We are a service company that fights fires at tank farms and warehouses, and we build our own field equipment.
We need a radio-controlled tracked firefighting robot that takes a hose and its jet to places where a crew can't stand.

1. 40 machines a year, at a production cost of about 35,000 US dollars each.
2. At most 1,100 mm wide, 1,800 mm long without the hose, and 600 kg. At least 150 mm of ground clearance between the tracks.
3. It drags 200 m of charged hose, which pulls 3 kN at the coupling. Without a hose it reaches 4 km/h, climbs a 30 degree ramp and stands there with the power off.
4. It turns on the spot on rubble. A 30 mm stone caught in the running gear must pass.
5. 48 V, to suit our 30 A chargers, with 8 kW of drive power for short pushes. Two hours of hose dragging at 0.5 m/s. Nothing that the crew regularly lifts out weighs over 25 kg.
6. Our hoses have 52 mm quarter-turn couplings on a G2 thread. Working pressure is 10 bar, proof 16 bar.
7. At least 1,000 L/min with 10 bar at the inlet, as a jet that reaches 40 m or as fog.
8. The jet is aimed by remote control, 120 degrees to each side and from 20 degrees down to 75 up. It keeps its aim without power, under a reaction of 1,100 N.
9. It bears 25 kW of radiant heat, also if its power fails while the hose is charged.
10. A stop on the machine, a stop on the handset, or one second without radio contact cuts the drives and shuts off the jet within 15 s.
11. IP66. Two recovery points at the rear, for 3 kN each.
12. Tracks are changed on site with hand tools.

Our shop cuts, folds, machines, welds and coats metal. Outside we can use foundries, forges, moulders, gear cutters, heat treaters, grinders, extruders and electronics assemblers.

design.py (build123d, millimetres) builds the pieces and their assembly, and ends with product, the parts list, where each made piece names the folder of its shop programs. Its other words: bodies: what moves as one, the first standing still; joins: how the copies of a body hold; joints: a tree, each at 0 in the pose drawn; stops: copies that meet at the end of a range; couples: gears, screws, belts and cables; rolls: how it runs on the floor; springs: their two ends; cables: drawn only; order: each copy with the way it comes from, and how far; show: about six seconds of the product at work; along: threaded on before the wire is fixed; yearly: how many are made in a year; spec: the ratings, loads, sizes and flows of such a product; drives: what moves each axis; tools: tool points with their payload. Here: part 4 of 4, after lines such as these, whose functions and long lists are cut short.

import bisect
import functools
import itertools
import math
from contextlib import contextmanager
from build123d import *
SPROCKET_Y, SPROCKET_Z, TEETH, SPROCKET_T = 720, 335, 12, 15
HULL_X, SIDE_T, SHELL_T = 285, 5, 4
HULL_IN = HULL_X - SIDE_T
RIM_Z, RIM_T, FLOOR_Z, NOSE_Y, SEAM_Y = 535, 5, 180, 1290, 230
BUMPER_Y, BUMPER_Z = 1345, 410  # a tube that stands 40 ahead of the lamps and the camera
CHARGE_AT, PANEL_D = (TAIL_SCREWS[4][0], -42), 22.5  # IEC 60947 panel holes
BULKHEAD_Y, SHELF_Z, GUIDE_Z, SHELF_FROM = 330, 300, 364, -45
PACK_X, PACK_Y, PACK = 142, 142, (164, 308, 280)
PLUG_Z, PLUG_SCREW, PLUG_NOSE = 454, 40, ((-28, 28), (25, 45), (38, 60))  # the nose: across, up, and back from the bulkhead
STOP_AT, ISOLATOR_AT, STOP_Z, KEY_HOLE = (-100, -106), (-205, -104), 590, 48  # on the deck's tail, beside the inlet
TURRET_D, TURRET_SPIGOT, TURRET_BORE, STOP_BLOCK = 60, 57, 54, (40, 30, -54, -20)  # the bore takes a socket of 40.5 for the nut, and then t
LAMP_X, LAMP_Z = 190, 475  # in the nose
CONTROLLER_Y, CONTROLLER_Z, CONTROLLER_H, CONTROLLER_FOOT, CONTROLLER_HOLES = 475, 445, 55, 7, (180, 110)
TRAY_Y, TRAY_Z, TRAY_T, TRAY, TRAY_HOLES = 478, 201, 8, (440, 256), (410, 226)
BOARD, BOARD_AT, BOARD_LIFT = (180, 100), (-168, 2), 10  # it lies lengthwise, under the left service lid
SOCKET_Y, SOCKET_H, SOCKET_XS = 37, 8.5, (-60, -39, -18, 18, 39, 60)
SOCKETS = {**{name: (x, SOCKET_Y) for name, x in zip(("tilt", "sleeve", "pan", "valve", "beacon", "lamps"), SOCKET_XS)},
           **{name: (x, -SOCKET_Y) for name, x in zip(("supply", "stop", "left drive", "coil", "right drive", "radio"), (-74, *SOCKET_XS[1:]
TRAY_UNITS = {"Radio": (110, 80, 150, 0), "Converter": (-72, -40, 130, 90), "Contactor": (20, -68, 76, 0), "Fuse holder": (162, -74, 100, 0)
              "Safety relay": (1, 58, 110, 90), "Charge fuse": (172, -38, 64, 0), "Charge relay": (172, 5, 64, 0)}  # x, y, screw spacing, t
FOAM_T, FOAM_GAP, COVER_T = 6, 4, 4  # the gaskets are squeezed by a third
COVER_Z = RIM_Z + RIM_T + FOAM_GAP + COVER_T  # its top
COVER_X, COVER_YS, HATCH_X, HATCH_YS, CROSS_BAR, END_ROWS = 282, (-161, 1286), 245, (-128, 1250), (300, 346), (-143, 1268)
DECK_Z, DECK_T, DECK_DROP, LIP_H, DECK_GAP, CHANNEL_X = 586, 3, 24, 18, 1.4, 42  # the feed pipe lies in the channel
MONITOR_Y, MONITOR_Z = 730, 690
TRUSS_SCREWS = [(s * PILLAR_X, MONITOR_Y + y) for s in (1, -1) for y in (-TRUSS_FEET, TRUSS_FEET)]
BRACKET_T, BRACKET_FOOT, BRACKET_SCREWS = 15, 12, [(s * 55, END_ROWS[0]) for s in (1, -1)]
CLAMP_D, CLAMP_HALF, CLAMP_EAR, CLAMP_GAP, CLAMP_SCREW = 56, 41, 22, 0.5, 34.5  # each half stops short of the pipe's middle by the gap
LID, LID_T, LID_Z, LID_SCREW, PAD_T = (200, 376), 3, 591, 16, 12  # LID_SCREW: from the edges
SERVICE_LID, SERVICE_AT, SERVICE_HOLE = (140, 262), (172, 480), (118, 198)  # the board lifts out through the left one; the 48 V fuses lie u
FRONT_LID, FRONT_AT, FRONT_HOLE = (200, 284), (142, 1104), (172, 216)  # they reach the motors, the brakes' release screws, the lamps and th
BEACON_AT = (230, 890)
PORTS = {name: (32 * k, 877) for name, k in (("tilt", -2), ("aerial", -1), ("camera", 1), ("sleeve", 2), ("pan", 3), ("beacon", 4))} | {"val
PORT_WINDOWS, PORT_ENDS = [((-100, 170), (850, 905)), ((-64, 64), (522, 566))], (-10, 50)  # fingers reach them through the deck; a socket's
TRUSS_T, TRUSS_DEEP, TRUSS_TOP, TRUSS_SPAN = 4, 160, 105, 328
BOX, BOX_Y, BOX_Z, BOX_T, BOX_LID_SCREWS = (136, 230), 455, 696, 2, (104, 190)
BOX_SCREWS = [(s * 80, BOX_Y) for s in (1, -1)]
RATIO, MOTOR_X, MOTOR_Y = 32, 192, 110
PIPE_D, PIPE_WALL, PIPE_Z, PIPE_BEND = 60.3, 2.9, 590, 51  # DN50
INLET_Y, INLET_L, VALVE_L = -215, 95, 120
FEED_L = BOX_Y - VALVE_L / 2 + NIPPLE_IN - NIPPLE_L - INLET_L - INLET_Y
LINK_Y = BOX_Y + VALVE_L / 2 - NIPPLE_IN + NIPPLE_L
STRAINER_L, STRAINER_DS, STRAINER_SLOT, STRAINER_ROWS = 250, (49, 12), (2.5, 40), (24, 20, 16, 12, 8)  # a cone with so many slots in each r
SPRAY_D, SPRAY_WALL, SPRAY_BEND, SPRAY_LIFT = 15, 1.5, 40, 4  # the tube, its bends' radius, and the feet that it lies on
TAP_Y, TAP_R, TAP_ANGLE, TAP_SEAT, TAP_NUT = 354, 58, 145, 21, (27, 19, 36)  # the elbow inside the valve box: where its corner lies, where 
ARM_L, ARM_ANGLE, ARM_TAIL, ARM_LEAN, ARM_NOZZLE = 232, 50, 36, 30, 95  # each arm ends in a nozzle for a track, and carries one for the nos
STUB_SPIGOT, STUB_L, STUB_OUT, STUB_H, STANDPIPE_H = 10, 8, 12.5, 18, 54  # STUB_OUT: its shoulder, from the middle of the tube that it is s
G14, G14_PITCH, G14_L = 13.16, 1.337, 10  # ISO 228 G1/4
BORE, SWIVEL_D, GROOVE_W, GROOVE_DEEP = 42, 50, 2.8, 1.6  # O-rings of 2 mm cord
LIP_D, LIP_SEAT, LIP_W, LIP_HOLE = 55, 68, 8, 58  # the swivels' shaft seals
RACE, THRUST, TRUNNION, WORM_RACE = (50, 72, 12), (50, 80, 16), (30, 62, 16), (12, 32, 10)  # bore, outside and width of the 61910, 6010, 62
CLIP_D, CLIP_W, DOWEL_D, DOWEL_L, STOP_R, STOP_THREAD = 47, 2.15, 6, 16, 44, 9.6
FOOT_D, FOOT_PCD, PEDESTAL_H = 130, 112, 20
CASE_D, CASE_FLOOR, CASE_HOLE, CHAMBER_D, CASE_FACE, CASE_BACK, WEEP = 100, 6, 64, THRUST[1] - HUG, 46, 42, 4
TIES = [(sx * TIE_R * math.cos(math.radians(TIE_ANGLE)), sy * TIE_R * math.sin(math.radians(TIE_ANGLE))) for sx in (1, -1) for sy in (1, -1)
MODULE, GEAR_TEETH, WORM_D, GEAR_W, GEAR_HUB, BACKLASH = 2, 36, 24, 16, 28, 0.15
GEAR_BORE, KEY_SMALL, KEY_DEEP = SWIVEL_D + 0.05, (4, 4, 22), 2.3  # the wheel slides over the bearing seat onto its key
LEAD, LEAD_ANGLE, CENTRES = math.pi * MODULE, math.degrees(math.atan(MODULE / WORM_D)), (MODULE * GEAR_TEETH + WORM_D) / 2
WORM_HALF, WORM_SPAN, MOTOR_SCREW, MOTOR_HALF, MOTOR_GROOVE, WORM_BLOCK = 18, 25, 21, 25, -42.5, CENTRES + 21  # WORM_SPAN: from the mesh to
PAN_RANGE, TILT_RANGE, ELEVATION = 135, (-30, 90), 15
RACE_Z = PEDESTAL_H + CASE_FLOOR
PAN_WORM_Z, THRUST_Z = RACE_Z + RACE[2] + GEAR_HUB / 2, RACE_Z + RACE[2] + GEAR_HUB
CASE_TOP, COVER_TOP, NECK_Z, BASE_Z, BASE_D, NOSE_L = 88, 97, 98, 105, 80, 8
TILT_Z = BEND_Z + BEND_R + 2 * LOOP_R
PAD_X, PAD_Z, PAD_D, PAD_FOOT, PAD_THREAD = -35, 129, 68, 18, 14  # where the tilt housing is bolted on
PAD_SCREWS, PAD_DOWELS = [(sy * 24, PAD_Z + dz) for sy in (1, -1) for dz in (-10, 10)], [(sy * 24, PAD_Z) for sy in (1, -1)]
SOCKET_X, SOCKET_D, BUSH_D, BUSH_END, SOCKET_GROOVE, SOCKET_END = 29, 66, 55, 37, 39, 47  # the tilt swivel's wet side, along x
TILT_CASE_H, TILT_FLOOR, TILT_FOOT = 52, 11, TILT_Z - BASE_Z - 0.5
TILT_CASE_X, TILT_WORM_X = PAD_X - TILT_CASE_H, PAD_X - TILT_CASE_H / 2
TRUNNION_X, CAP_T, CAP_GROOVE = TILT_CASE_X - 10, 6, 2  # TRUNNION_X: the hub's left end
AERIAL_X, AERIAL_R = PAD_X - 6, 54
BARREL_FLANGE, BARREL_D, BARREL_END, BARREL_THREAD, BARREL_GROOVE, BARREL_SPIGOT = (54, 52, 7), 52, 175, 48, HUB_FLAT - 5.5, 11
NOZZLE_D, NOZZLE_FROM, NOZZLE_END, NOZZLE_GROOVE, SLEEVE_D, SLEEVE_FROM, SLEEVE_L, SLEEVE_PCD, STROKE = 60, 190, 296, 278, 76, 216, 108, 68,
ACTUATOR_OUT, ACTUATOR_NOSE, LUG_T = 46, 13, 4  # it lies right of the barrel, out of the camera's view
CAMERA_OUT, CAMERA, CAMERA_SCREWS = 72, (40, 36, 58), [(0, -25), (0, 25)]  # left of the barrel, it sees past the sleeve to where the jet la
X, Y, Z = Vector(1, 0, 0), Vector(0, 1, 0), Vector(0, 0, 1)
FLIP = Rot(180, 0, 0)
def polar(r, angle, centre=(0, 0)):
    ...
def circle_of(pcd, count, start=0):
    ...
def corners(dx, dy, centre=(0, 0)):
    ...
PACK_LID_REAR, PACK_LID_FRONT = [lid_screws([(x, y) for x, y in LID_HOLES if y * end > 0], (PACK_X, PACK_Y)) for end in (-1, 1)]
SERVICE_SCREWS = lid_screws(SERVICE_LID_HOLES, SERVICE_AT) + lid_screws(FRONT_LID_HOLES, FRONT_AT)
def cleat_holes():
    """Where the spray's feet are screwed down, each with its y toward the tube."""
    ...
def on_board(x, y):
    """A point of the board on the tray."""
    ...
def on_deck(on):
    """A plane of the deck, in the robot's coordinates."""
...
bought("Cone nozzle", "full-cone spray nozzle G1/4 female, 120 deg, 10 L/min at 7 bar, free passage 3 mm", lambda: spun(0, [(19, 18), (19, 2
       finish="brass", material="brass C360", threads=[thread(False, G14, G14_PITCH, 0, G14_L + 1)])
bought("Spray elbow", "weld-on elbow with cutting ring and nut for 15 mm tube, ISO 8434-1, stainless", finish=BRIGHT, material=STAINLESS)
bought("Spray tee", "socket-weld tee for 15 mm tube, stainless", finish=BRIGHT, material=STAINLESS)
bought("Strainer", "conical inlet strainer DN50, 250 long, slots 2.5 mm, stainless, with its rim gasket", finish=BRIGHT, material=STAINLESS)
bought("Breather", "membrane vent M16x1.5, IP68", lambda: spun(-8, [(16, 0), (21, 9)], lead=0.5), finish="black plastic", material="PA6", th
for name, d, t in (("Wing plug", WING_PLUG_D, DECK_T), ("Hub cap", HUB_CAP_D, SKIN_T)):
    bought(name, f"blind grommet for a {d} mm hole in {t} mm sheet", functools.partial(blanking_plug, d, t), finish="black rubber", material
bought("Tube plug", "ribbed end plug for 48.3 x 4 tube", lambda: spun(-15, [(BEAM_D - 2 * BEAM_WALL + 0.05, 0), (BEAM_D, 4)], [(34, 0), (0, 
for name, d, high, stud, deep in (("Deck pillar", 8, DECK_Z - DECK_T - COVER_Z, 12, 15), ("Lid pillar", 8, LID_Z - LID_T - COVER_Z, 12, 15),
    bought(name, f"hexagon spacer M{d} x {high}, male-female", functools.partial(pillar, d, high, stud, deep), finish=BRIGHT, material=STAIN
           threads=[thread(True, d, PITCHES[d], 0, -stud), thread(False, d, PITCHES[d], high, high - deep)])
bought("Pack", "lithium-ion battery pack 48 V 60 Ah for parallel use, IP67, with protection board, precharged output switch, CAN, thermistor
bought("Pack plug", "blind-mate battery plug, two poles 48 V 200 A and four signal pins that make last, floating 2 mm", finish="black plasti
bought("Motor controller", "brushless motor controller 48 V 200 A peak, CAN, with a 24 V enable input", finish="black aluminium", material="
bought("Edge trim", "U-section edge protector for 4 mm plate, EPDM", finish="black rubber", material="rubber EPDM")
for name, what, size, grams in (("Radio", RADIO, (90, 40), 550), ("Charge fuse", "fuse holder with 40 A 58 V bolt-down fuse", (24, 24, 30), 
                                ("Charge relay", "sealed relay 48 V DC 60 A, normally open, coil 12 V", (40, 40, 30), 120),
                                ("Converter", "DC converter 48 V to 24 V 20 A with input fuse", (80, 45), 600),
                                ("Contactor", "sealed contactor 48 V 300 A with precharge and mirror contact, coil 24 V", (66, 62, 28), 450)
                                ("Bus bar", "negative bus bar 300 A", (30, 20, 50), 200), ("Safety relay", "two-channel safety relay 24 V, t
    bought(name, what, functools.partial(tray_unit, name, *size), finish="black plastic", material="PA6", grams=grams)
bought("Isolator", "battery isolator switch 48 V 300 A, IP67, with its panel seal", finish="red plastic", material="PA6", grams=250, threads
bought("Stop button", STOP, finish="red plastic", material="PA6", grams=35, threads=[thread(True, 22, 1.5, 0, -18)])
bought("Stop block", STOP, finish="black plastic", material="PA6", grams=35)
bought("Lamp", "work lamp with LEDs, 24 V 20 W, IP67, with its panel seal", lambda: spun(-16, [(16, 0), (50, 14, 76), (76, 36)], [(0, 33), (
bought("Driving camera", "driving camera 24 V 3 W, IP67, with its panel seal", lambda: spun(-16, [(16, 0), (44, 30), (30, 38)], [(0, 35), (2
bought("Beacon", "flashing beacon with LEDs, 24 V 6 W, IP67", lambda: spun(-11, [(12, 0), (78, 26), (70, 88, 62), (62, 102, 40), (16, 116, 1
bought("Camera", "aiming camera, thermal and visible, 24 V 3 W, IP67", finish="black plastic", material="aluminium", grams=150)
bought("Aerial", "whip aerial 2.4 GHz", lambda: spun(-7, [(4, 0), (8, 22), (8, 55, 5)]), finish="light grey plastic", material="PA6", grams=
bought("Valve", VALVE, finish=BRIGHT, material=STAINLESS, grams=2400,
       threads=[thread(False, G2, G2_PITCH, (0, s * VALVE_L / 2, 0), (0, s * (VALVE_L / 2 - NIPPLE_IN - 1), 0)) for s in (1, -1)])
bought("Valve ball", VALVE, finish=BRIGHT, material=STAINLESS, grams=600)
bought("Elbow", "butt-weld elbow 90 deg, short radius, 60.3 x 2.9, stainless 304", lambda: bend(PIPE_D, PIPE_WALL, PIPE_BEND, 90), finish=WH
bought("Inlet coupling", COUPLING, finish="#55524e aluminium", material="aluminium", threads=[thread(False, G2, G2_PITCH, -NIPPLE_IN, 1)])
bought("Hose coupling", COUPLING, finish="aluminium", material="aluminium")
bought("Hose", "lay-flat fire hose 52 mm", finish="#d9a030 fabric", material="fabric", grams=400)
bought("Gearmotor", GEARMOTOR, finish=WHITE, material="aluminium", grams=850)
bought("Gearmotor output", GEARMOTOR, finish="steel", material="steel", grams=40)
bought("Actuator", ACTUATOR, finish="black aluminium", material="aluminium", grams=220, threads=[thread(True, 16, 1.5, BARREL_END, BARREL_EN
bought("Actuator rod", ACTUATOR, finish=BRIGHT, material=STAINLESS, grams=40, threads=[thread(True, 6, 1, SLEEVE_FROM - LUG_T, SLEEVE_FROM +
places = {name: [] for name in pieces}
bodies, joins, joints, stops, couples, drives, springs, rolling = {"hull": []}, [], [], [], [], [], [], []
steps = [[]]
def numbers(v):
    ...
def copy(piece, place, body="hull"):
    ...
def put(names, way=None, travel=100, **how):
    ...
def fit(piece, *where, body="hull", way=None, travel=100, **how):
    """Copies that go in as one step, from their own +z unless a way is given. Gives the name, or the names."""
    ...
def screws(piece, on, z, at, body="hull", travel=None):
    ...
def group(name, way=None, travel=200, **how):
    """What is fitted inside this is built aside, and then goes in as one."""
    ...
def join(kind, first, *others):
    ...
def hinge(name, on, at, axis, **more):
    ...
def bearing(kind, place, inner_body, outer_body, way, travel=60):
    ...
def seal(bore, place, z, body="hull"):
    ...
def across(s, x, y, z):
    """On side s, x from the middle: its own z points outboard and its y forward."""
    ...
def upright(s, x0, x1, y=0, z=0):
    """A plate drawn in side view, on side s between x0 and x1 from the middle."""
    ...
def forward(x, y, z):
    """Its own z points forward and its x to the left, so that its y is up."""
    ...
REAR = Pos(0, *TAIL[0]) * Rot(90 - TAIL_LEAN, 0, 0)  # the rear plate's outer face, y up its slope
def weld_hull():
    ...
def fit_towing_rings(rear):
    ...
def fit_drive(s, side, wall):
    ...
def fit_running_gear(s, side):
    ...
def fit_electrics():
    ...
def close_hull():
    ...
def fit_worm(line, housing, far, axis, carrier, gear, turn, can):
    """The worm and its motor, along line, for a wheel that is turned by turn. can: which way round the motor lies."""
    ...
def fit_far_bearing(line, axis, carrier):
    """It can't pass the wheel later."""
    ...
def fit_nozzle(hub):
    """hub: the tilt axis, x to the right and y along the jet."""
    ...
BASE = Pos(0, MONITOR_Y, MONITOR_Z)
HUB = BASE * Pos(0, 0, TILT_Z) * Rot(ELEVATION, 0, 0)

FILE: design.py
def fit_pan():
    """The pan swivel goes onto the spigot from below. Gives the two stops."""
    line = BASE * forward(CENTRES, 0, PAN_WORM_Z)
    hinge("pan", "hull", BASE.position, Z, range=[-PAN_RANGE, PAN_RANGE])
    spigot = fit("Pan spigot", BASE, body="pan")
    seal(46, BASE, BASE_Z + 3, "pan")
    with group("gooseneck", Z):
        neck = fit("Gooseneck", BASE, body="pan")
        seal(50, sideways(0, TILT_Z), SOCKET_GROOVE, "pan")
        join("press", neck, fit("Tilt bush", sideways(0, TILT_Z), body="pan", way=-X))
        join("press", neck, *fit("Dowel", *[sideways(PAD_X - DOWEL_L / 2) * Pos(*at) for at in PAD_DOWELS], body="pan", way=-X))
    screws(fastener("ISO10642", 5, 16), BASE * FLIP, -NECK_Z, neck_screws(), "pan")
    with group("pan cover", -Z):
        cover = fit("Pan cover", BASE)
        posts = fit("Dowel", *[BASE * Pos(x, y, CASE_TOP) for x, y in pan_stops()])
        join("press", cover, *posts, fit("Swivel seal", BASE * Pos(0, 0, COVER_TOP - LIP_W)))
    top = bearing("Thrust bearing", BASE * Pos(0, 0, THRUST_Z), "pan", "hull", -Z, 100)
    fit("Wheel key", BASE * Pos(0, SWIVEL_D / 2 - KEY_DEEP, PAN_WORM_Z), body="pan", way=Y, travel=40)
    gear = fit("Worm wheel", BASE * Pos(0, 0, PAN_WORM_Z), body="pan", way=-Z)
    low = bearing("Swivel bearing", BASE * Pos(0, 0, RACE_Z), "pan", "hull", -Z)
    join("press", spigot, top[0], low[0])
    join("snap", fit("Circlip", BASE * Pos(0, 0, RACE_Z), body="pan", way=-Z, travel=40), spigot)
    seal(46, BASE, 14, "pan")
    seal(76, BASE, THRUST_Z + THRUST[2] + 1.8)
    with group("pan gear housing", -Z):
        housing = fit("Gear housing", BASE * Pos(0, 0, PEDESTAL_H))
        far = fit_far_bearing(line, "pan", "hull")
    join("press", housing, top[1])  # the tie screws draw it in by the cover's spigot
    fit("Pedestal", BASE, way=-Z)
    screws(cap(5, 90), BASE * FLIP, -6.5, TIES)
    motor = fit_worm(line, housing, far, "pan", "hull", gear, 0, 90)
    drives.append({"joint": "pan", "by": motor, "rated": 28, "peak": 40, "speed": 24, "brake": True})
    return posts


def fit_tilt(posts):
    """The tilt swivel goes into the gooseneck from the left. Toward the deck's nose and wings the controller keeps the jet above -25 degrees."""
    case, hub_at, ends = BASE * Pos(TILT_CASE_X, 0, TILT_Z) * Rot(0, 90, 0), HUB * Rot(0, 90, 0), [end - ELEVATION for end in TILT_RANGE]
    line, wheel_at = case * forward(CENTRES, 0, TILT_CASE_H / 2), hub_at * Pos(0, 0, TILT_WORM_X)
    hinge("tilt", "pan", HUB.position, X, range=ends)
    hub = fit("Tilt hub", hub_at, body="tilt", way=-X)
    fit("Wheel key", wheel_at * Pos(0, SWIVEL_D / 2 - KEY_DEEP), body="tilt", way=Plane(HUB).y_dir, travel=40)
    with group("tilt housing", -X):
        housing = fit("Tilt housing", case, body="pan")
        far = fit_far_bearing(line, "tilt", "pan")
        pin = fit("Dowel", BASE * Pos(-STOP_R, 0, NECK_Z), body="pan", way=-Z)
        join("press", housing, pin, fit("Swivel seal", case * Pos(0, 0, TILT_CASE_H - LIP_W), body="pan"))
        heads = screws(cap(6, 8), sideways(0, TILT_Z), PAD_X, tilt_stops(), "pan")
    screws(cap(8, 30), sideways(0) * Rot(0, 180, 0), PAD_FOOT - PAD_X, PAD_SCREWS, "pan")
    gear = fit("Worm wheel", wheel_at, body="tilt", way=-X)
    join("snap", fit("Circlip", wheel_at * Pos(0, 0, -GEAR_HUB / 2), body="tilt", way=-X, travel=60), hub)
    with group("tilt cap", -X):
        lid = fit("Tilt cap", case * FLIP, body="pan")
        join("press", lid, bearing("Trunnion bearing", hub_at * Pos(0, 0, TRUNNION_X), "tilt", "pan", X)[1])
        seal(76, case * FLIP, -CAP_GROOVE - GROOVE_W, "pan")
    screws(cap(5, 16), case * FLIP, CAP_T, TIES, "pan")
    motor = fit_worm(line, housing, far, "tilt", "pan", gear, ELEVATION, 0)
    drives.append({"joint": "tilt", "by": motor, "rated": 28, "peak": 40, "speed": 10, "brake": True})
    # At start, pan and tilt each creep against a stop until the encoder stands still, and count from there
    stops.extend({"joint": "pan", "at": end, "between": [pin, post]} for end, post in zip((-PAN_RANGE, PAN_RANGE), posts))
    stops.extend({"joint": "tilt", "at": end, "between": [hub, head]} for end, head in zip(ends, heads))
    fit("Aerial", BASE * Pos(AERIAL_X, 0, TILT_Z + AERIAL_R), body="pan")


def sideways(x, z=0):
    """Across the monitor: its own z points to the right, its x forward."""
    return BASE * Pos(x, 0, z) * Plane.YZ.location


def fit_spray():
    """The pipe with its arms, feet and nozzles. Gives the pipe."""
    at, out, (rear, front) = spray_tee(), Pos(0, 0, STUB_OUT), [on.location for on in spray_taps()]
    _, corner, end = arm_line()
    pipe = fit("Spray pipe", Pos())
    tee = fit("Spray tee", at, way=Plane(at).y_dir)
    join("weld", pipe, tee, fit("Standpipe", rear * out), fit("Spray stub", front * out))
    tubes, stubs = [pipe], []
    for s in (1, -1):
        arm_at = Plane(at.position, x_dir=X * s, z_dir=Vector(0, *polar(s, -ARM_LEAN))).location
        tubes.append(fit("Spray arm", arm_at, way=X * s))
        stubs += [arm_at * arm_tap().location * out, arm_at * Plane(end, z_dir=end - corner).location]
        join("weld", tubes[-1], tee, *[fit("Spray stub", stub, travel=30) for stub in stubs[-2:]])
    for tube_copy, on in zip(tubes, cleat_holes()):
        join("weld", tube_copy, fit("Spray foot", on_deck(on), way=-Z))
    for place, high in ((rear, STANDPIPE_H), (front, STUB_H)):
        fit("Spray nozzle", place * out * Pos(0, 0, high - G14_L), travel=30)
    for stub in stubs:
        fit("Cone nozzle", stub * Pos(0, 0, STUB_H - G14_L), travel=30)
    return pipe


def fit_waterway(bracket):
    pipe = lambda y: forward(0, y, PIPE_Z)
    valve_at, to_tap = Pos(0, BOX_Y, PIPE_Z), Rot(0, 0, 90 - TAP_ANGLE)
    with group("waterway", Z, 300):
        fit("Truss", Pos(0, MONITOR_Y, MONITOR_Z - TRUSS_T))
        with group("riser", -Z):
            riser = fit("Riser", BASE)
            elbow = fit("Elbow", Plane((0, MONITOR_Y - PIPE_BEND, PIPE_Z + PIPE_BEND), x_dir=-Z, z_dir=X).location, way=-Z)
            link = fit("Link pipe", pipe(LINK_Y), way=-Y)
            join("weld", elbow, riser, link)
            join("weld", link, fit("Nipple", pipe(LINK_Y) * FLIP))
            seal(46, BASE, 4)
        with group("monitor", Z):
            fit_tilt(fit_pan())
            fit_nozzle(HUB)
        screws(cap(8, 25), BASE * FLIP, TRUSS_T + 10, circle_of(FOOT_PCD, 4, 45))
        valve = put([copy("Valve", valve_at), copy("Valve ball", valve_at, "valve")], -Y)
        with group("feed pipe", -Y):
            feed = fit("Feed pipe", pipe(INLET_Y + INLET_L) * to_tap)
            tap_at = pipe(TAP_Y) * to_tap * Pos(0, TAP_R)
            tap = fit("Spray elbow", tap_at, way=Plane(tap_at).y_dir)
            inlet = fit("Inlet nipple", pipe(INLET_Y + INLET_L) * FLIP)
            join("weld", feed, tap, inlet, fit("Nipple", pipe(INLET_Y + INLET_L + FEED_L)))
        with group("spray", path=[[0, 17, 0], [-2, 0, 0], [0, 0, -250]]):
            join("crimp", tap, fit_spray())  # the nut drives the cutting ring into the tube
    clamp = fit("Pipe clamp", pipe(END_ROWS[0] - BRACKET_T / 2), way=Z)
    screws(cap(6, 35), Pos(), PIPE_Z + CLAMP_EAR, [(s * CLAMP_SCREW, END_ROWS[0]) for s in (1, -1)])
    join("clamp", inlet, bracket, clamp)
    screws(button(8, 20), Pos(), DECK_Z + TRUSS_T, TRUSS_SCREWS)
    for on in cleat_holes():
        fit("Foot washer", on_deck(on.offset(SPRAY_LIFT)), travel=20)
        fit(button(6, 12), on_deck(on.offset(SPRAY_LIFT + 1.6)), travel=30)
    *ahead, behind = [Pos(x, y, COVER_Z) for x, y in PORTS.values()]
    fit("Plug", *ahead, path=[[0, 0, 70], [0, 550, 0]])
    fit("Plug", behind, travel=500)
    hinge("valve", "hull", valve_at.position, Z, range=[0, 90])
    drives.append({"joint": "valve", "by": valve, "rated": 30, "peak": 40, "speed": 10, "brake": True})
    fit("Strainer", pipe(INLET_Y), way=-Y, travel=STRAINER_L + 20)
    _, tail = put([copy(name, pipe(INLET_Y) * FLIP) for name in ("Inlet coupling", "Hose coupling")], -Y)
    join("crimp", fit("Hose", Pos(), way=-Y, travel=40), tail)  # it is bound on the tail with wire
    with group("valve box", Z):
        box = fit("Valve box", Pos(0, BOX_Y, BOX_Z - BOX_T))
        join("press", box, *fit("Clinch nut", *[Pos(x, y, BOX_Z - BOX_T) * FLIP for x, y in corners(*BOX_LID_SCREWS, (0, BOX_Y))], travel=120))
    screws(button(8, 16), Pos(), DECK_Z + BOX_T, BOX_SCREWS)
    fit("Box lid", Pos(0, BOX_Y, BOX_Z))
    screws(button(6, 10), Pos(0, BOX_Y), BOX_Z + BOX_T, corners(*BOX_LID_SCREWS))


def fit_lid(piece, side_piece, size, place):
    lid = fit(piece, place)
    for s in (1, -1):
        join("weld", lid, fit(side_piece, place * upright(s, size[0] / 2 - LID_T, size[0] / 2), way=-Z))
    return lid


def fit_packs():
    fit("Pack", *[Pos(s * PACK_X, PACK_Y, SHELF_Z) for s in (1, -1)], travel=320)
    for s, side in ((1, "right"), (-1, "left")):
        tab_out = Rot(0, 0, 90 - 90 * s)
        with group(f"{side} lid", Z):
            lid = fit_lid("Lid", "Lid side", LID, Pos(s * PACK_X, PACK_Y, LID_Z - LID_T) * tab_out)
            join("glue", lid, fit("Pack pad", Pos(s * PACK_X, PACK_Y, LID_Z - LID_T - PAD_T), way=-Z))
        for kind, size, (x, y) in (("Service", SERVICE_LID, SERVICE_AT), ("Front", FRONT_LID, FRONT_AT)):
            with group(f"{side} {kind.lower()} lid", Z):
                fit_lid(kind + " lid", kind + " side", size, Pos(s * x, y, LID_Z - LID_T) * tab_out)
    at = PACK_LID_REAR + PACK_LID_FRONT + SERVICE_SCREWS
    fit("Sealing washer", *[Pos(x, y, LID_Z) for x, y in at])
    screws(button(8, 16), Pos(), LID_Z + 1, at)


with group("hull weldment"):
    rear_plate, hull_sides, bumper = weld_hull()
fit_towing_rings(rear_plate)
for s, side in ((1, "right"), (-1, "left")):
    join("press", bumper, fit("Tube plug", across(s, HULL_X, BUMPER_Y, BUMPER_Z), travel=30))
    fit_drive(s, side, hull_sides[s])
    fit_running_gear(s, side)
fit_electrics()
fit_waterway(close_hull())
fit_packs()


# ======================================================================== Cables
# 48 V, 170 A: two packs in parallel, each on its plug -> 250 A fuse -> isolator -> contactor -> both motor controllers, in 35 mm2; back by the bus bar.
#   A pack's poles are dead until its signal pins are made, and it joins the other only within 1 V.
#   Both are charged in place with 30 A: the packs' stud -> a link of 35 mm2 -> 40 A fuse -> charge relay -> 6 mm2 -> the socket in the rear plate.
#   The charger closes that relay by the socket's pilot pins; without it the lead and the socket are dead.
# 24 V, 20 A: the converter, fed behind the isolator -> control board. There a 15 A blade fuse feeds one for each branch, so that a burnt cable takes only its own load with it:
#   VM 7.5 A, VS 5 A, lamps 3 A, and 2 A each for beacon, valve, logic and radio, which feeds both cameras. The H-bridges limit their own current.
# 5 V, 1 A: on the control board, held up while a fuse blows, for its controller, the CAN bus and, by resettable fuses, the two encoders. Radio, motor controllers and packs talk to it by CAN.
#   Each of the four CAN sockets has a TVS array.
#   A watchdog chip resets the controller if it hangs for 0.2 s, and that opens all its switches.
# Each of the safety relay's two channels runs through a break contact of the stop button and a stop contact of the radio. The radio's open on the handset's stop button,
#   or 0.5 s after the link is lost, whatever the board does. Either channel drops both outputs, and a stuck one, or the contactor's mirror contact, bars the restart, which the handset gives.
#   VS, 24 V 3 A: contactor coil and both track brakes, each by a switch on the board, and the motor controllers' enable inputs. Without it the drives are dead and the brakes close by their springs.
#   VM, 24 V 8 A, by a soft start: pan and tilt motors (3.3 A peak) with their encoders and the nozzle actuator, an H-bridge each, and the valve, by a switch. Without it the valve shuts itself.
# Each track motor: its own controller, by a 3 x 16 mm2 cable (200 A peak); Hall sensors and thermistor by a second cable from it; the brake by a third, from the board.
#   Hose dragging takes some 1.5 kW, whose 330 W of loss the hull's walls shed; the full 8 kW is for minutes, and the thermistors cut it back.
# What stands above the deck is plugged into sealed sockets in the cover, by silicone cables in glass-fibre sleeves. The ties that bundle the cables are left out
cables = []


def cable(d, colour, *corners_of):
    """A cable along straight runs with round bends. A corner is (x, y, z) on the hull, or (body, x, y, z)."""
    on = [c[0] if len(c) == 4 else "hull" for c in corners_of]
    points = [Vector(*c[-3:]) for c in corners_of]
    ways = [(b - a).normalized() for a, b in zip(points, points[1:])]
    through = [[on[0], points[0], ways[0]]]
    for body, point, before, after in zip(on[1:], points[1:], ways, ways[1:]):
        back = 3.4 * d * math.tan(math.radians(before.get_angle(after)) / 2)
        through += [[body, point - before * back, before], [body, point + after * back, after]]
    through.append([on[-1], points[-1], ways[-1]])
    cables.append({"d": d, "finish": colour + " rubber", "through": [[body, numbers(point), numbers(way)] for body, point, way in through]})


def rise(x, y, z, to):
    return [(x, y, z), (x, y, to)]


def over_to(x, run):
    """The run, carried on sideways to x."""
    return [*run, (x, *run[-1][1:])]


def on_tray(name, dx, dy, high, to):
    x, y, *_ = TRAY_UNITS[name]
    return rise(x + dx, TRAY_Y + y + dy, TRAY_Z + TRAY_T + high, to)


def radio(dx, dy, to):
    return on_tray("Radio", dx, dy, 40, to)


def relay(dx, dy, to):
    return on_tray("Safety relay", dx, dy, 50, to)


def port(name, start):
    """Up into a socket in the cover."""
    return rise(*PORTS[name], start, COVER_Z + PORT_ENDS[0])


def plug(name, to):
    return rise(*PORTS[name], COVER_Z + PORT_ENDS[1], to)


def socket(name, to, dx=0):
    x, y = on_board(SOCKETS[name][0], SOCKETS[name][1] + dx)
    return rise(x, TRAY_Y + y, TRAY_Z + TRAY_T + BOARD_LIFT + 1.6 + SOCKET_H, to)


def round_board(name, z, x, dx=0):
    """From a socket forward past the board's end, and over to x: the board and its fuses stay open from above."""
    run = socket(name, z, dx)
    return over_to(x, [*run, (run[-1][0], TRAY_Y + TRAY[1] / 2 + 2 + dx, z)])


def lay_power():
    plug_y, lane, wall = BULKHEAD_Y, BULKHEAD_Y + 42, HULL_IN - CONTROLLER_H / 2
    floor, nose = CONTROLLER_Z - 62, CONTROLLER_Y + 78  # a motor controller's terminals: the supply's below, the motor's at the front
    fuse = lambda s, dy, to: on_tray("Fuse holder", s * 25, dy, 38, to)
    bus = lambda s, dx, to: on_tray("Bus bar", dx, s * 25, 34, to)
    contactor = lambda s, dy, to: on_tray("Contactor", s * 14, dy, 76, to)
    lug = lambda name, dx, dy, high: on_tray(name, dx, dy, high, 0)[0]  # sideways off a stud
    isolator = lambda s, z: [(-240, 368, z), (-240, -20, z), *rise(ISOLATOR_AT[0] + s * 17, ISOLATOR_AT[1], z, COVER_Z - COVER_T - 45)]
    charger = lambda up, x, z: [*[tuple((REAR * Pos(CHARGE_AT[0], CHARGE_AT[1] + up, -deep)).position) for deep in (34, 70)], (x, -70, z), (x, 362, z)]
    cable(12, "red", *fuse(1, 6.5, 290), (PACK_X + 15, 385, 468), (PACK_X + 15, plug_y, 468))
    cable(12, "red", *fuse(1, -6.5, 290), (170, lane, 400), (-60, lane, 400), (-PACK_X - 15, lane, 440), (-PACK_X - 15, plug_y, 440))
    cable(12, "black", *bus(-1, 6.5, 290), (PACK_X - 15, 385, 468), (PACK_X - 15, plug_y, 468))
    cable(12, "black", *bus(-1, -6.5, 290), (55, lane + 4, 468), (15 - PACK_X, lane, 468), (15 - PACK_X, plug_y, 468))
    cable(12, "red", lug("Fuse holder", -25, -5, 31), (137, 356, 240), (137, 356, 330), (-130, 356, 330), *isolator(-1, 425))
    cable(12, "red", *contactor(-1, 0, 370), (-50, 356, 370), (-130, 356, 370), *isolator(1, 450))
    cable(12, "red", lug("Fuse holder", 25, 5, 31), lug("Charge fuse", 15, -5, 31))
    cable(6, "red", *on_tray("Charge fuse", -15, 0, 38, 290), *on_tray("Charge relay", -15, 0, 54, 290)[::-1])
    cable(6, "red", *charger(-0.5, 240, 462), (240, 362, 290), (240, 483, 290), *on_tray("Charge relay", 15, 0, 54, 290)[::-1])
    cable(6, "black", *charger(6.5, 250, 476), (250, 362, 234), (250, 458, 234), lug("Bus bar", 5, 25, 25))
    cable(4, "grey", *charger(-6.5, 231, 448), (231, 362, 272), (231, 498, 272), *on_tray("Charge relay", 0, 15, 40, 272)[::-1])  # the pilot pair
    cable(12, "red", *contactor(1, 0, 335), (60, 515, 335), (wall, 515, 335), (wall, 515, floor))
    cable(12, "black", *bus(1, 0, 310), (110, 540, 310), (wall, 540, 310), (wall, 540, floor))
    cable(12, "red", lug("Contactor", 14, -5, 69), (34, 358, 278), (-wall, 358, 278), (-wall, 442, 278), (-wall, 442, floor))
    cable(12, "black", lug("Bus bar", 0, -30, 27), (84, 345, 236), (-wall, 345, 236), (-wall, 470, 236), (-wall, 470, floor))
    cable(4, "red", lug("Contactor", -19, 0, 69), *on_tray("Converter", 17, -28, 45, 278)[::-1])
    cable(4, "black", lug("Bus bar", -5, 25, 27), (55, 458, 236), (55, 458, 278), *on_tray("Converter", 17, 20, 45, 278)[::-1])
    for s in (1, -1):
        for d, colour, y, z in ((20, "orange", 925, 470), (8, "grey", 960, 497)):
            cable(d, colour, (s * wall, nose, z), (s * wall, y, z), *rise(s * 105, y, z, SPROCKET_Z + 35))


def lay_signals():
    wall = HULL_IN - CONTROLLER_H
    cable(7, "grey", *socket("supply", 285), *on_tray("Converter", -8, -32, 45, 285)[::-1])
    cable(7, "yellow", *socket("stop", 314), *relay(-12, -10, 314)[::-1])
    cable(6, "yellow", *relay(0, -36, 484), (-60, 352, 484), (-236, 352, 484), (-236, -45, 484), (STOP_AT[0], -45, 484), *rise(*STOP_AT, 484, STOP_Z + STOP_BLOCK[2]))
    cable(6, "yellow", *relay(0, 36, 285), *radio(-50, 14, 285)[::-1])  # the radio's two stop contacts
    cable(4, "yellow", *relay(12, -36, 296), *on_tray("Contactor", 0, 24, 62, 296)[::-1])
    cable(5, "grey", *socket("coil", 300), *on_tray("Contactor", -18, 24, 62, 300)[::-1])
    cable(6, "violet", *over_to(-wall, socket("left drive", 420)))
    cable(6, "violet", *over_to(wall, socket("right drive", 420)))
    cable(6, "violet", *socket("radio", 280), *radio(-50, -18, 280)[::-1])
    cable(6, "grey", *round_board("valve", 292, PORTS["valve"][0]), *port("valve", 350))
    cable(6, "grey", *plug("valve", PIPE_Z + 72), (28, BOX_Y + 58, PIPE_Z + 72))
    cable(5, "grey", *round_board("beacon", 278, 75), (75, 740, 278), (PORTS["beacon"][0], 830, 500), *port("beacon", 500))
    cable(5, "grey", *plug("beacon", 625), *rise(163, PORTS["beacon"][1], 625, 555), *rise(*BEACON_AT, 555, DECK_Z - 11))
    for s in (1, -1):
        cable(4, "violet", *socket("packs", PLUG_Z, -s * 2.6), (s * PACK_X, 470, PLUG_Z), (s * PACK_X, BULKHEAD_Y, PLUG_Z))
        cable(5, "grey", *round_board("brakes", 250, s * 3 - 15, -s * 2.6), (s * 3 - 15, 1040, 250), (s * 85, 1040, SPROCKET_Z), (s * (MOTOR_X - 63), 1040, SPROCKET_Z))
        cable(5, "grey", *round_board("lamps", 264, s * 3 - 45, -s * 2.6), (s * 3 - 45, 900, 264), (s * 3 - 45, 990, 236), (s * 3 - 45, 1075, 236), (s * LAMP_X, 1235, LAMP_Z), (s * LAMP_X, NOSE_Y - 16, LAMP_Z))
    cable(6, "blue", *radio(-25, 32, 292), (18, 700, 292), (18, 900, 292), (0, 1050, LAMP_Z), (0, NOSE_Y - 16, LAMP_Z))


def lay_monitor():
    """Each cable has a socket in the cover and a plug; those that cross the pan and tilt axes hang in a loop."""
    at = lambda body, x, y, z: (body, *((HUB if body == "tilt" else BASE) * Pos(x, y, z)).position)
    for name, d, z in (("pan", 6, 306), ("sleeve", 5, 320), ("tilt", 6, 334)):
        cable(d, "grey", *round_board(name, z, PORTS[name][0]), *port(name, z))
    for name, dx, z in (("aerial", -5, 400), ("camera", 15, 415)):
        cable(5, "grey", *radio(dx, 30, z), (PORTS[name][0], 640, z), *port(name, z))
    aerial_z = TILT_Z + AERIAL_R + 10
    cable(6, "black", *plug("pan", 700), at("hull", 105, 60, PAN_WORM_Z), at("hull", 105, -CASE_FACE - 1, PAN_WORM_Z))
    cable(6, "light grey", *plug("tilt", 705), at("hull", -105, 70, 22), at("hull", -75, -105, 45),
          at("pan", -110, -125, 105), at("pan", TILT_WORM_X, -68, 105), at("pan", TILT_WORM_X, -68, TILT_Z - CENTRES - MOTOR_HALF))
    cable(5, "light grey", *plug("aerial", 712), at("hull", -66, 60, 40), at("hull", -78, -30, 72),
          at("pan", -125, 70, 115), at("pan", -56, 64, 175), at("pan", -56, 58, aerial_z), at("pan", AERIAL_X - 2, 3.5, aerial_z))
    cable(5, "black", *plug("camera", 712), at("hull", 65, 75, 30), at("hull", 100, 35, 92),
          at("pan", 118, -85, 115), at("pan", 110, -14, 235), at("pan", 75, -15, 290), at("tilt", 20, 45, 52), at("tilt", 0, 125, 34),
          at("tilt", -CAMERA_OUT, 130, 0), at("tilt", -CAMERA_OUT, BARREL_END + LUG_T - 10, 0))
    cable(5, "black", *plug("sleeve", 705), at("hull", 82, 78, 25), at("hull", 114, 45, 88),
          at("pan", 134, -20, 120), at("pan", 114, 5, 235), at("pan", 75, 10, 300), at("tilt", ACTUATOR_OUT, 90, 60), at("tilt", ACTUATOR_OUT, 90, 16))


lay_power()
lay_signals()
lay_monitor()

@functools.cache
def shape(piece):
    return shapes[piece]()


def copies(piece):
    return [place * shape(piece) for place in places[piece]]


if __name__ == "__main__":
    assembly = Compound(children=[
        *copies("Hull side"),  # Hull side
        *copies("Doubler"),  # Doubler
        *copies("Rear plate"),  # Rear plate
        *copies("Belly"),  # Belly
        *copies("Rim"),  # Rim
        *copies("Rim boss"),  # Rim boss
        *copies("Bulkhead"),  # Bulkhead
        *copies("Pack shelf"),  # Pack shelf
        *copies("Pack guide"),  # Pack guide
        *copies("Cross tube"),  # Cross tube
        *copies("Stub axle"),  # Stub axle
        *copies("Tray boss"),  # Tray boss
        *copies("Shoe ear"),  # Shoe ear
        *copies("Pipe bracket"),  # Pipe bracket
        *copies("Pipe clamp"),  # Pipe clamp
        *copies("Frame plate"),  # Frame plate
        *copies("Skirt"),  # Skirt
        *copies("Skirt tip"),  # Skirt tip
        *copies("Spring cup"),  # Spring cup
        *copies("Abutment"),  # Abutment
        *copies("Backing plate"),  # Backing plate
        *copies("Ring strap"),  # Ring strap
        *copies("Frame spacer"),  # Frame spacer
        *copies("Bogie arm"),  # Bogie arm
        *copies("Fork arm"),  # Fork arm
        *copies("Fork bar"),  # Fork bar
        *copies("Spring seat"),  # Spring seat
        *copies("Short collar"),  # Short collar
        *copies("Long collar"),  # Long collar
        *copies("Bearing sleeve"),  # Bearing sleeve
        *copies("Truss"),  # Truss
        *copies("Deck"),  # Deck
        *copies("Deck lip"),  # Deck lip
        *copies("Lid"),  # Lid
        *copies("Lid side"),  # Lid side
        *copies("Service lid"),  # Service lid
        *copies("Service side"),  # Service side
        *copies("Front lid"),  # Front lid
        *copies("Front side"),  # Front side
        *copies("Side plate"),  # Side plate
        *copies("Valve box"),  # Valve box
        *copies("Box lid"),  # Box lid
        *copies("Cover"),  # Cover
        *copies("Tray"),  # Tray
        *copies("Stop turret"),  # Stop turret
        *copies("Cover gasket"),  # Cover gasket
        *copies("Lid gasket"),  # Lid gasket
        *copies("Service gasket"),  # Service gasket
        *copies("Front gasket"),  # Front gasket
        *copies("Pack pad"),  # Pack pad
        *copies("Skid"),  # Skid
        *copies("Track shoe"),  # Track shoe
        *copies("Tilt bush"),  # Tilt bush
        *copies("Frame axle"),  # Frame axle
        *copies("Wheel axle"),  # Wheel axle
        *copies("Sliding axle"),  # Sliding axle
        *copies("Sprocket hub"),  # Sprocket hub
        *copies("Drive shaft"),  # Drive shaft
        *copies("Worm"),  # Worm
        *copies("Sprocket"),  # Sprocket
        *copies("Idler"),  # Idler
        *copies("Road wheel"),  # Road wheel
        *copies("Bearing housing"),  # Bearing housing
        *copies("Plate spacer"),  # Plate spacer
        *copies("Bogie bush"),  # Bogie bush
        *copies("Control board"),  # Control board
        *copies("Feed pipe"),  # Feed pipe
        *copies("Link pipe"),  # Link pipe
        *copies("Nipple"),  # Nipple
        *copies("Inlet nipple"),  # Inlet nipple
        *copies("Riser"),  # Riser
        *copies("Tilt hub"),  # Tilt hub
        *copies("Spray pipe"),  # Spray pipe
        *copies("Spray arm"),  # Spray arm
        *copies("Spray stub"),  # Spray stub
        *copies("Standpipe"),  # Standpipe
        *copies("Spray foot"),  # Spray foot
        *copies("Pan spigot"),  # Pan spigot
        *copies("Barrel"),  # Barrel
        *copies("Vane"),  # Vane
        *copies("Cross vane"),  # Cross vane
        *copies("Actuator bracket"),  # Actuator bracket
        *copies("Camera bracket"),  # Camera bracket
        *copies("Spider"),  # Spider
        *copies("Baffle"),  # Baffle
        *copies("Sleeve lug"),  # Sleeve lug
        *copies("Pedestal"),  # Pedestal
        *copies("Gear housing"),  # Gear housing
        *copies("Pan cover"),  # Pan cover
        *copies("Tilt housing"),  # Tilt housing
        *copies("Tilt cap"),  # Tilt cap
        *copies("Gooseneck"),  # Gooseneck
        *copies("Nozzle body"),  # Nozzle body
        *copies("Nozzle sleeve"),  # Nozzle sleeve
        *copies("Track"),  # Track
        *copies("Spring"),  # Spring
        *copies("Towing ring"),  # Towing ring
        *copies("Reducer case"),  # Reducer case
        *copies("Reducer output"),  # Reducer output
        *copies("Reducer input"),  # Reducer input
        *copies("Drive motor"),  # Drive motor
        *copies("Drive rotor"),  # Drive rotor
        *copies("Taper cup"),  # Taper cup
        *copies("Taper cone"),  # Taper cone
        *copies("Shaft seal"),  # Shaft seal
        *copies("Swivel seal"),  # Swivel seal
        *copies("Worm wheel"),  # Worm wheel
        *copies("Guide ring"),  # Guide ring
        *copies("Dowel"),  # Dowel
        *copies("Locknut"),  # Locknut
        *copies("Axle nut"),  # Axle nut
        *copies("Reducer key"),  # Reducer key
        *copies("Sprocket key"),  # Sprocket key
        *copies("Wheel key"),  # Wheel key
        *copies("Wheel bearing inner"),  # Wheel bearing inner
        *copies("Wheel bearing outer"),  # Wheel bearing outer
        *copies("Worm bearing inner"),  # Worm bearing inner
        *copies("Worm bearing outer"),  # Worm bearing outer
        *copies("Swivel bearing inner"),  # Swivel bearing inner
        *copies("Swivel bearing outer"),  # Swivel bearing outer
        *copies("Thrust bearing inner"),  # Thrust bearing inner
        *copies("Thrust bearing outer"),  # Thrust bearing outer
        *copies("Trunnion bearing inner"),  # Trunnion bearing inner
        *copies("Trunnion bearing outer"),  # Trunnion bearing outer
        *copies("O-ring 28x2"),  # O-ring 28x2
        *copies("O-ring 44x2"),  # O-ring 44x2
        *copies("O-ring 46x2"),  # O-ring 46x2
        *copies("O-ring 50x2"),  # O-ring 50x2
        *copies("O-ring 56x2"),  # O-ring 56x2
        *copies("O-ring 76x2"),  # O-ring 76x2
        *copies("O-ring 86x2"),  # O-ring 86x2
        *copies("Circlip"),  # Circlip
        *copies("Sealing washer"),  # Sealing washer
        *copies("Large washer"),  # Large washer
        *copies("Foot washer"),  # Foot washer
        *copies("Heavy washer"),  # Heavy washer
        *copies("Nut M12"),  # Nut M12
        *copies("Nut M8"),  # Nut M8
        *copies("Nut M6"),  # Nut M6
        *copies("Thin nut M12"),  # Thin nut M12
        *copies("Thin nut M16"),  # Thin nut M16
        *copies("Actuator nut"),  # Actuator nut
        *copies("Panel nut"),  # Panel nut
        *copies("Clinch nut"),  # Clinch nut
        *copies("Socket"),  # Socket
        *copies("Plug"),  # Plug
        *copies("Charging socket"),  # Charging socket
        *copies("Spray nozzle"),  # Spray nozzle
        *copies("Cone nozzle"),  # Cone nozzle
        *copies("Spray elbow"),  # Spray elbow
        *copies("Spray tee"),  # Spray tee
        *copies("Strainer"),  # Strainer
        *copies("Breather"),  # Breather
        *copies("Wing plug"),  # Wing plug
        *copies("Hub cap"),  # Hub cap
        *copies("Tube plug"),  # Tube plug
        *copies("Deck pillar"),  # Deck pillar
        *copies("Lid pillar"),  # Lid pillar
        *copies("Board pillar"),  # Board pillar
        *copies("Pack"),  # Pack
        *copies("Pack plug"),  # Pack plug
        *copies("Motor controller"),  # Motor controller
        *copies("Edge trim"),  # Edge trim
        *copies("Radio"),  # Radio
        *copies("Charge fuse"),  # Charge fuse
        *copies("Charge relay"),  # Charge relay
        *copies("Converter"),  # Converter
        *copies("Contactor"),  # Contactor
        *copies("Fuse holder"),  # Fuse holder
        *copies("Bus bar"),  # Bus bar
        *copies("Safety relay"),  # Safety relay
        *copies("Isolator"),  # Isolator
        *copies("Stop button"),  # Stop button
        *copies("Stop block"),  # Stop block
        *copies("Lamp"),  # Lamp
        *copies("Driving camera"),  # Driving camera
        *copies("Beacon"),  # Beacon
        *copies("Camera"),  # Camera
        *copies("Aerial"),  # Aerial
        *copies("Valve"),  # Valve
        *copies("Valve ball"),  # Valve ball
        *copies("Elbow"),  # Elbow
        *copies("Inlet coupling"),  # Inlet coupling
        *copies("Hose coupling"),  # Hose coupling
        *copies("Hose"),  # Hose
        *copies("Gearmotor"),  # Gearmotor
        *copies("Gearmotor output"),  # Gearmotor output
        *copies("Actuator"),  # Actuator
        *copies("Actuator rod"),  # Actuator rod
        *copies("Button screw M8x12"),  # Button screw M8x12
        *copies("Bolt M10x20"),  # Bolt M10x20
        *copies("Cap screw M10x25"),  # Cap screw M10x25
        *copies("Bolt M10x45"),  # Bolt M10x45
        *copies("Flange bolt M12x25"),  # Flange bolt M12x25
        *copies("Button screw M8x25"),  # Button screw M8x25
        *copies("Cap screw M8x8"),  # Cap screw M8x8
        *copies("Bolt M10x30"),  # Bolt M10x30
        *copies("Bolt M12x120"),  # Bolt M12x120
        *copies("Cap screw M8x65"),  # Cap screw M8x65
        *copies("Button screw M8x35"),  # Button screw M8x35
        *copies("Cap screw M5x12"),  # Cap screw M5x12
        *copies("Cap screw M4x8"),  # Cap screw M4x8
        *copies("Button screw M3x6"),  # Button screw M3x6
        *copies("Cap screw M6x16"),  # Cap screw M6x16
        *copies("Button screw M8x16"),  # Button screw M8x16
        *copies("Countersunk screw M5x16"),  # Countersunk screw M5x16
        *copies("Cap screw M5x90"),  # Cap screw M5x90
        *copies("Cap screw M4x50"),  # Cap screw M4x50
        *copies("Cap screw M6x8"),  # Cap screw M6x8
        *copies("Cap screw M8x30"),  # Cap screw M8x30
        *copies("Cap screw M5x16"),  # Cap screw M5x16
        *copies("Cap screw M4x14"),  # Cap screw M4x14
        *copies("Cap screw M6x20"),  # Cap screw M6x20
        *copies("Button screw M4x10"),  # Button screw M4x10
        *copies("Cap screw M8x25"),  # Cap screw M8x25
        *copies("Cap screw M6x35"),  # Cap screw M6x35
        *copies("Button screw M8x20"),  # Button screw M8x20
        *copies("Button screw M6x12"),  # Button screw M6x12
        *copies("Button screw M6x10"),  # Button screw M6x10
    ])

product = {
    "name": "Tracked firefighting robot",
    "yearly": 40,
    "pieces": pieces,
    "bodies": bodies,
    "joins": joins,
    "joints": joints,
    "stops": stops,
    "couples": couples,
    "springs": springs,
    "drives": drives,
    "rolls": {"along": [0, 1, 0], "wheels": rolling, "driven_by": "right rear idler"},
    "tools": [{"on": "Nozzle body-1", "at": numbers((HUB * Pos(0, NOZZLE_END)).position), "payload_kg": 0.5}],  # the water in the barrel
    "cables": cables,
    "order": steps[0],
    "show": [
        {"move": {"valve": 90, "pan": -70, "tilt": 45}, "seconds": 1.5},
        {"move": {"pan": 70, "tilt": -20}, "seconds": 2},
        {"move": {"pan": 0, "tilt": 0, "sleeve": -STROKE}, "seconds": 1},
        {"move": {"valve": 0}, "seconds": 0.5},  # the tracks pull ahead only with the valve shut
        {"move": {"right sprocket": 270, "left sprocket": 270}, "seconds": 1.5},
    ],
    "spec": {
        "grams": 500000,
        "volts": 48,
        "watts": 8000,
        "ip": 66,
        # The waterway is 42 across; "bore" is the largest grain that goes right through, which the strainer's slots set
        "flows": [{"of": "water", "bar": 10, "in": [0, INLET_Y - 100, PIPE_Z], "out": numbers((HUB * Pos(0, NOZZLE_END - 2, 19)).position), "open": {"valve": 90}, "shut": {"valve": 0}, "bore": 2}],
        "loads": [{"on": "Barrel-1", "newtons": 1100, "way": numbers(-Plane(HUB).y_dir)},  # the jet's reaction at 15 bar; 730 N at 10
                  {"on": "Inlet coupling-1", "newtons": 3000, "way": [0, -1, 0]},  # dragging 200 m of full hose
                  *[{"on": f"Ring strap-{k}", "newtons": 3000, "way": [0, -1, 0]} for k in (1, 2)],  # towing
                  *[{"on": f"Towing ring-{k}", "newtons": 3000, "way": numbers(-Plane(REAR).y_dir)} for k in (1, 2)],  # along the ring, which swings into the pull
                  *[{"in": name, "bar": 16} for name in ("Feed pipe-1", "Gooseneck-1", "Barrel-1")]],
    },
}
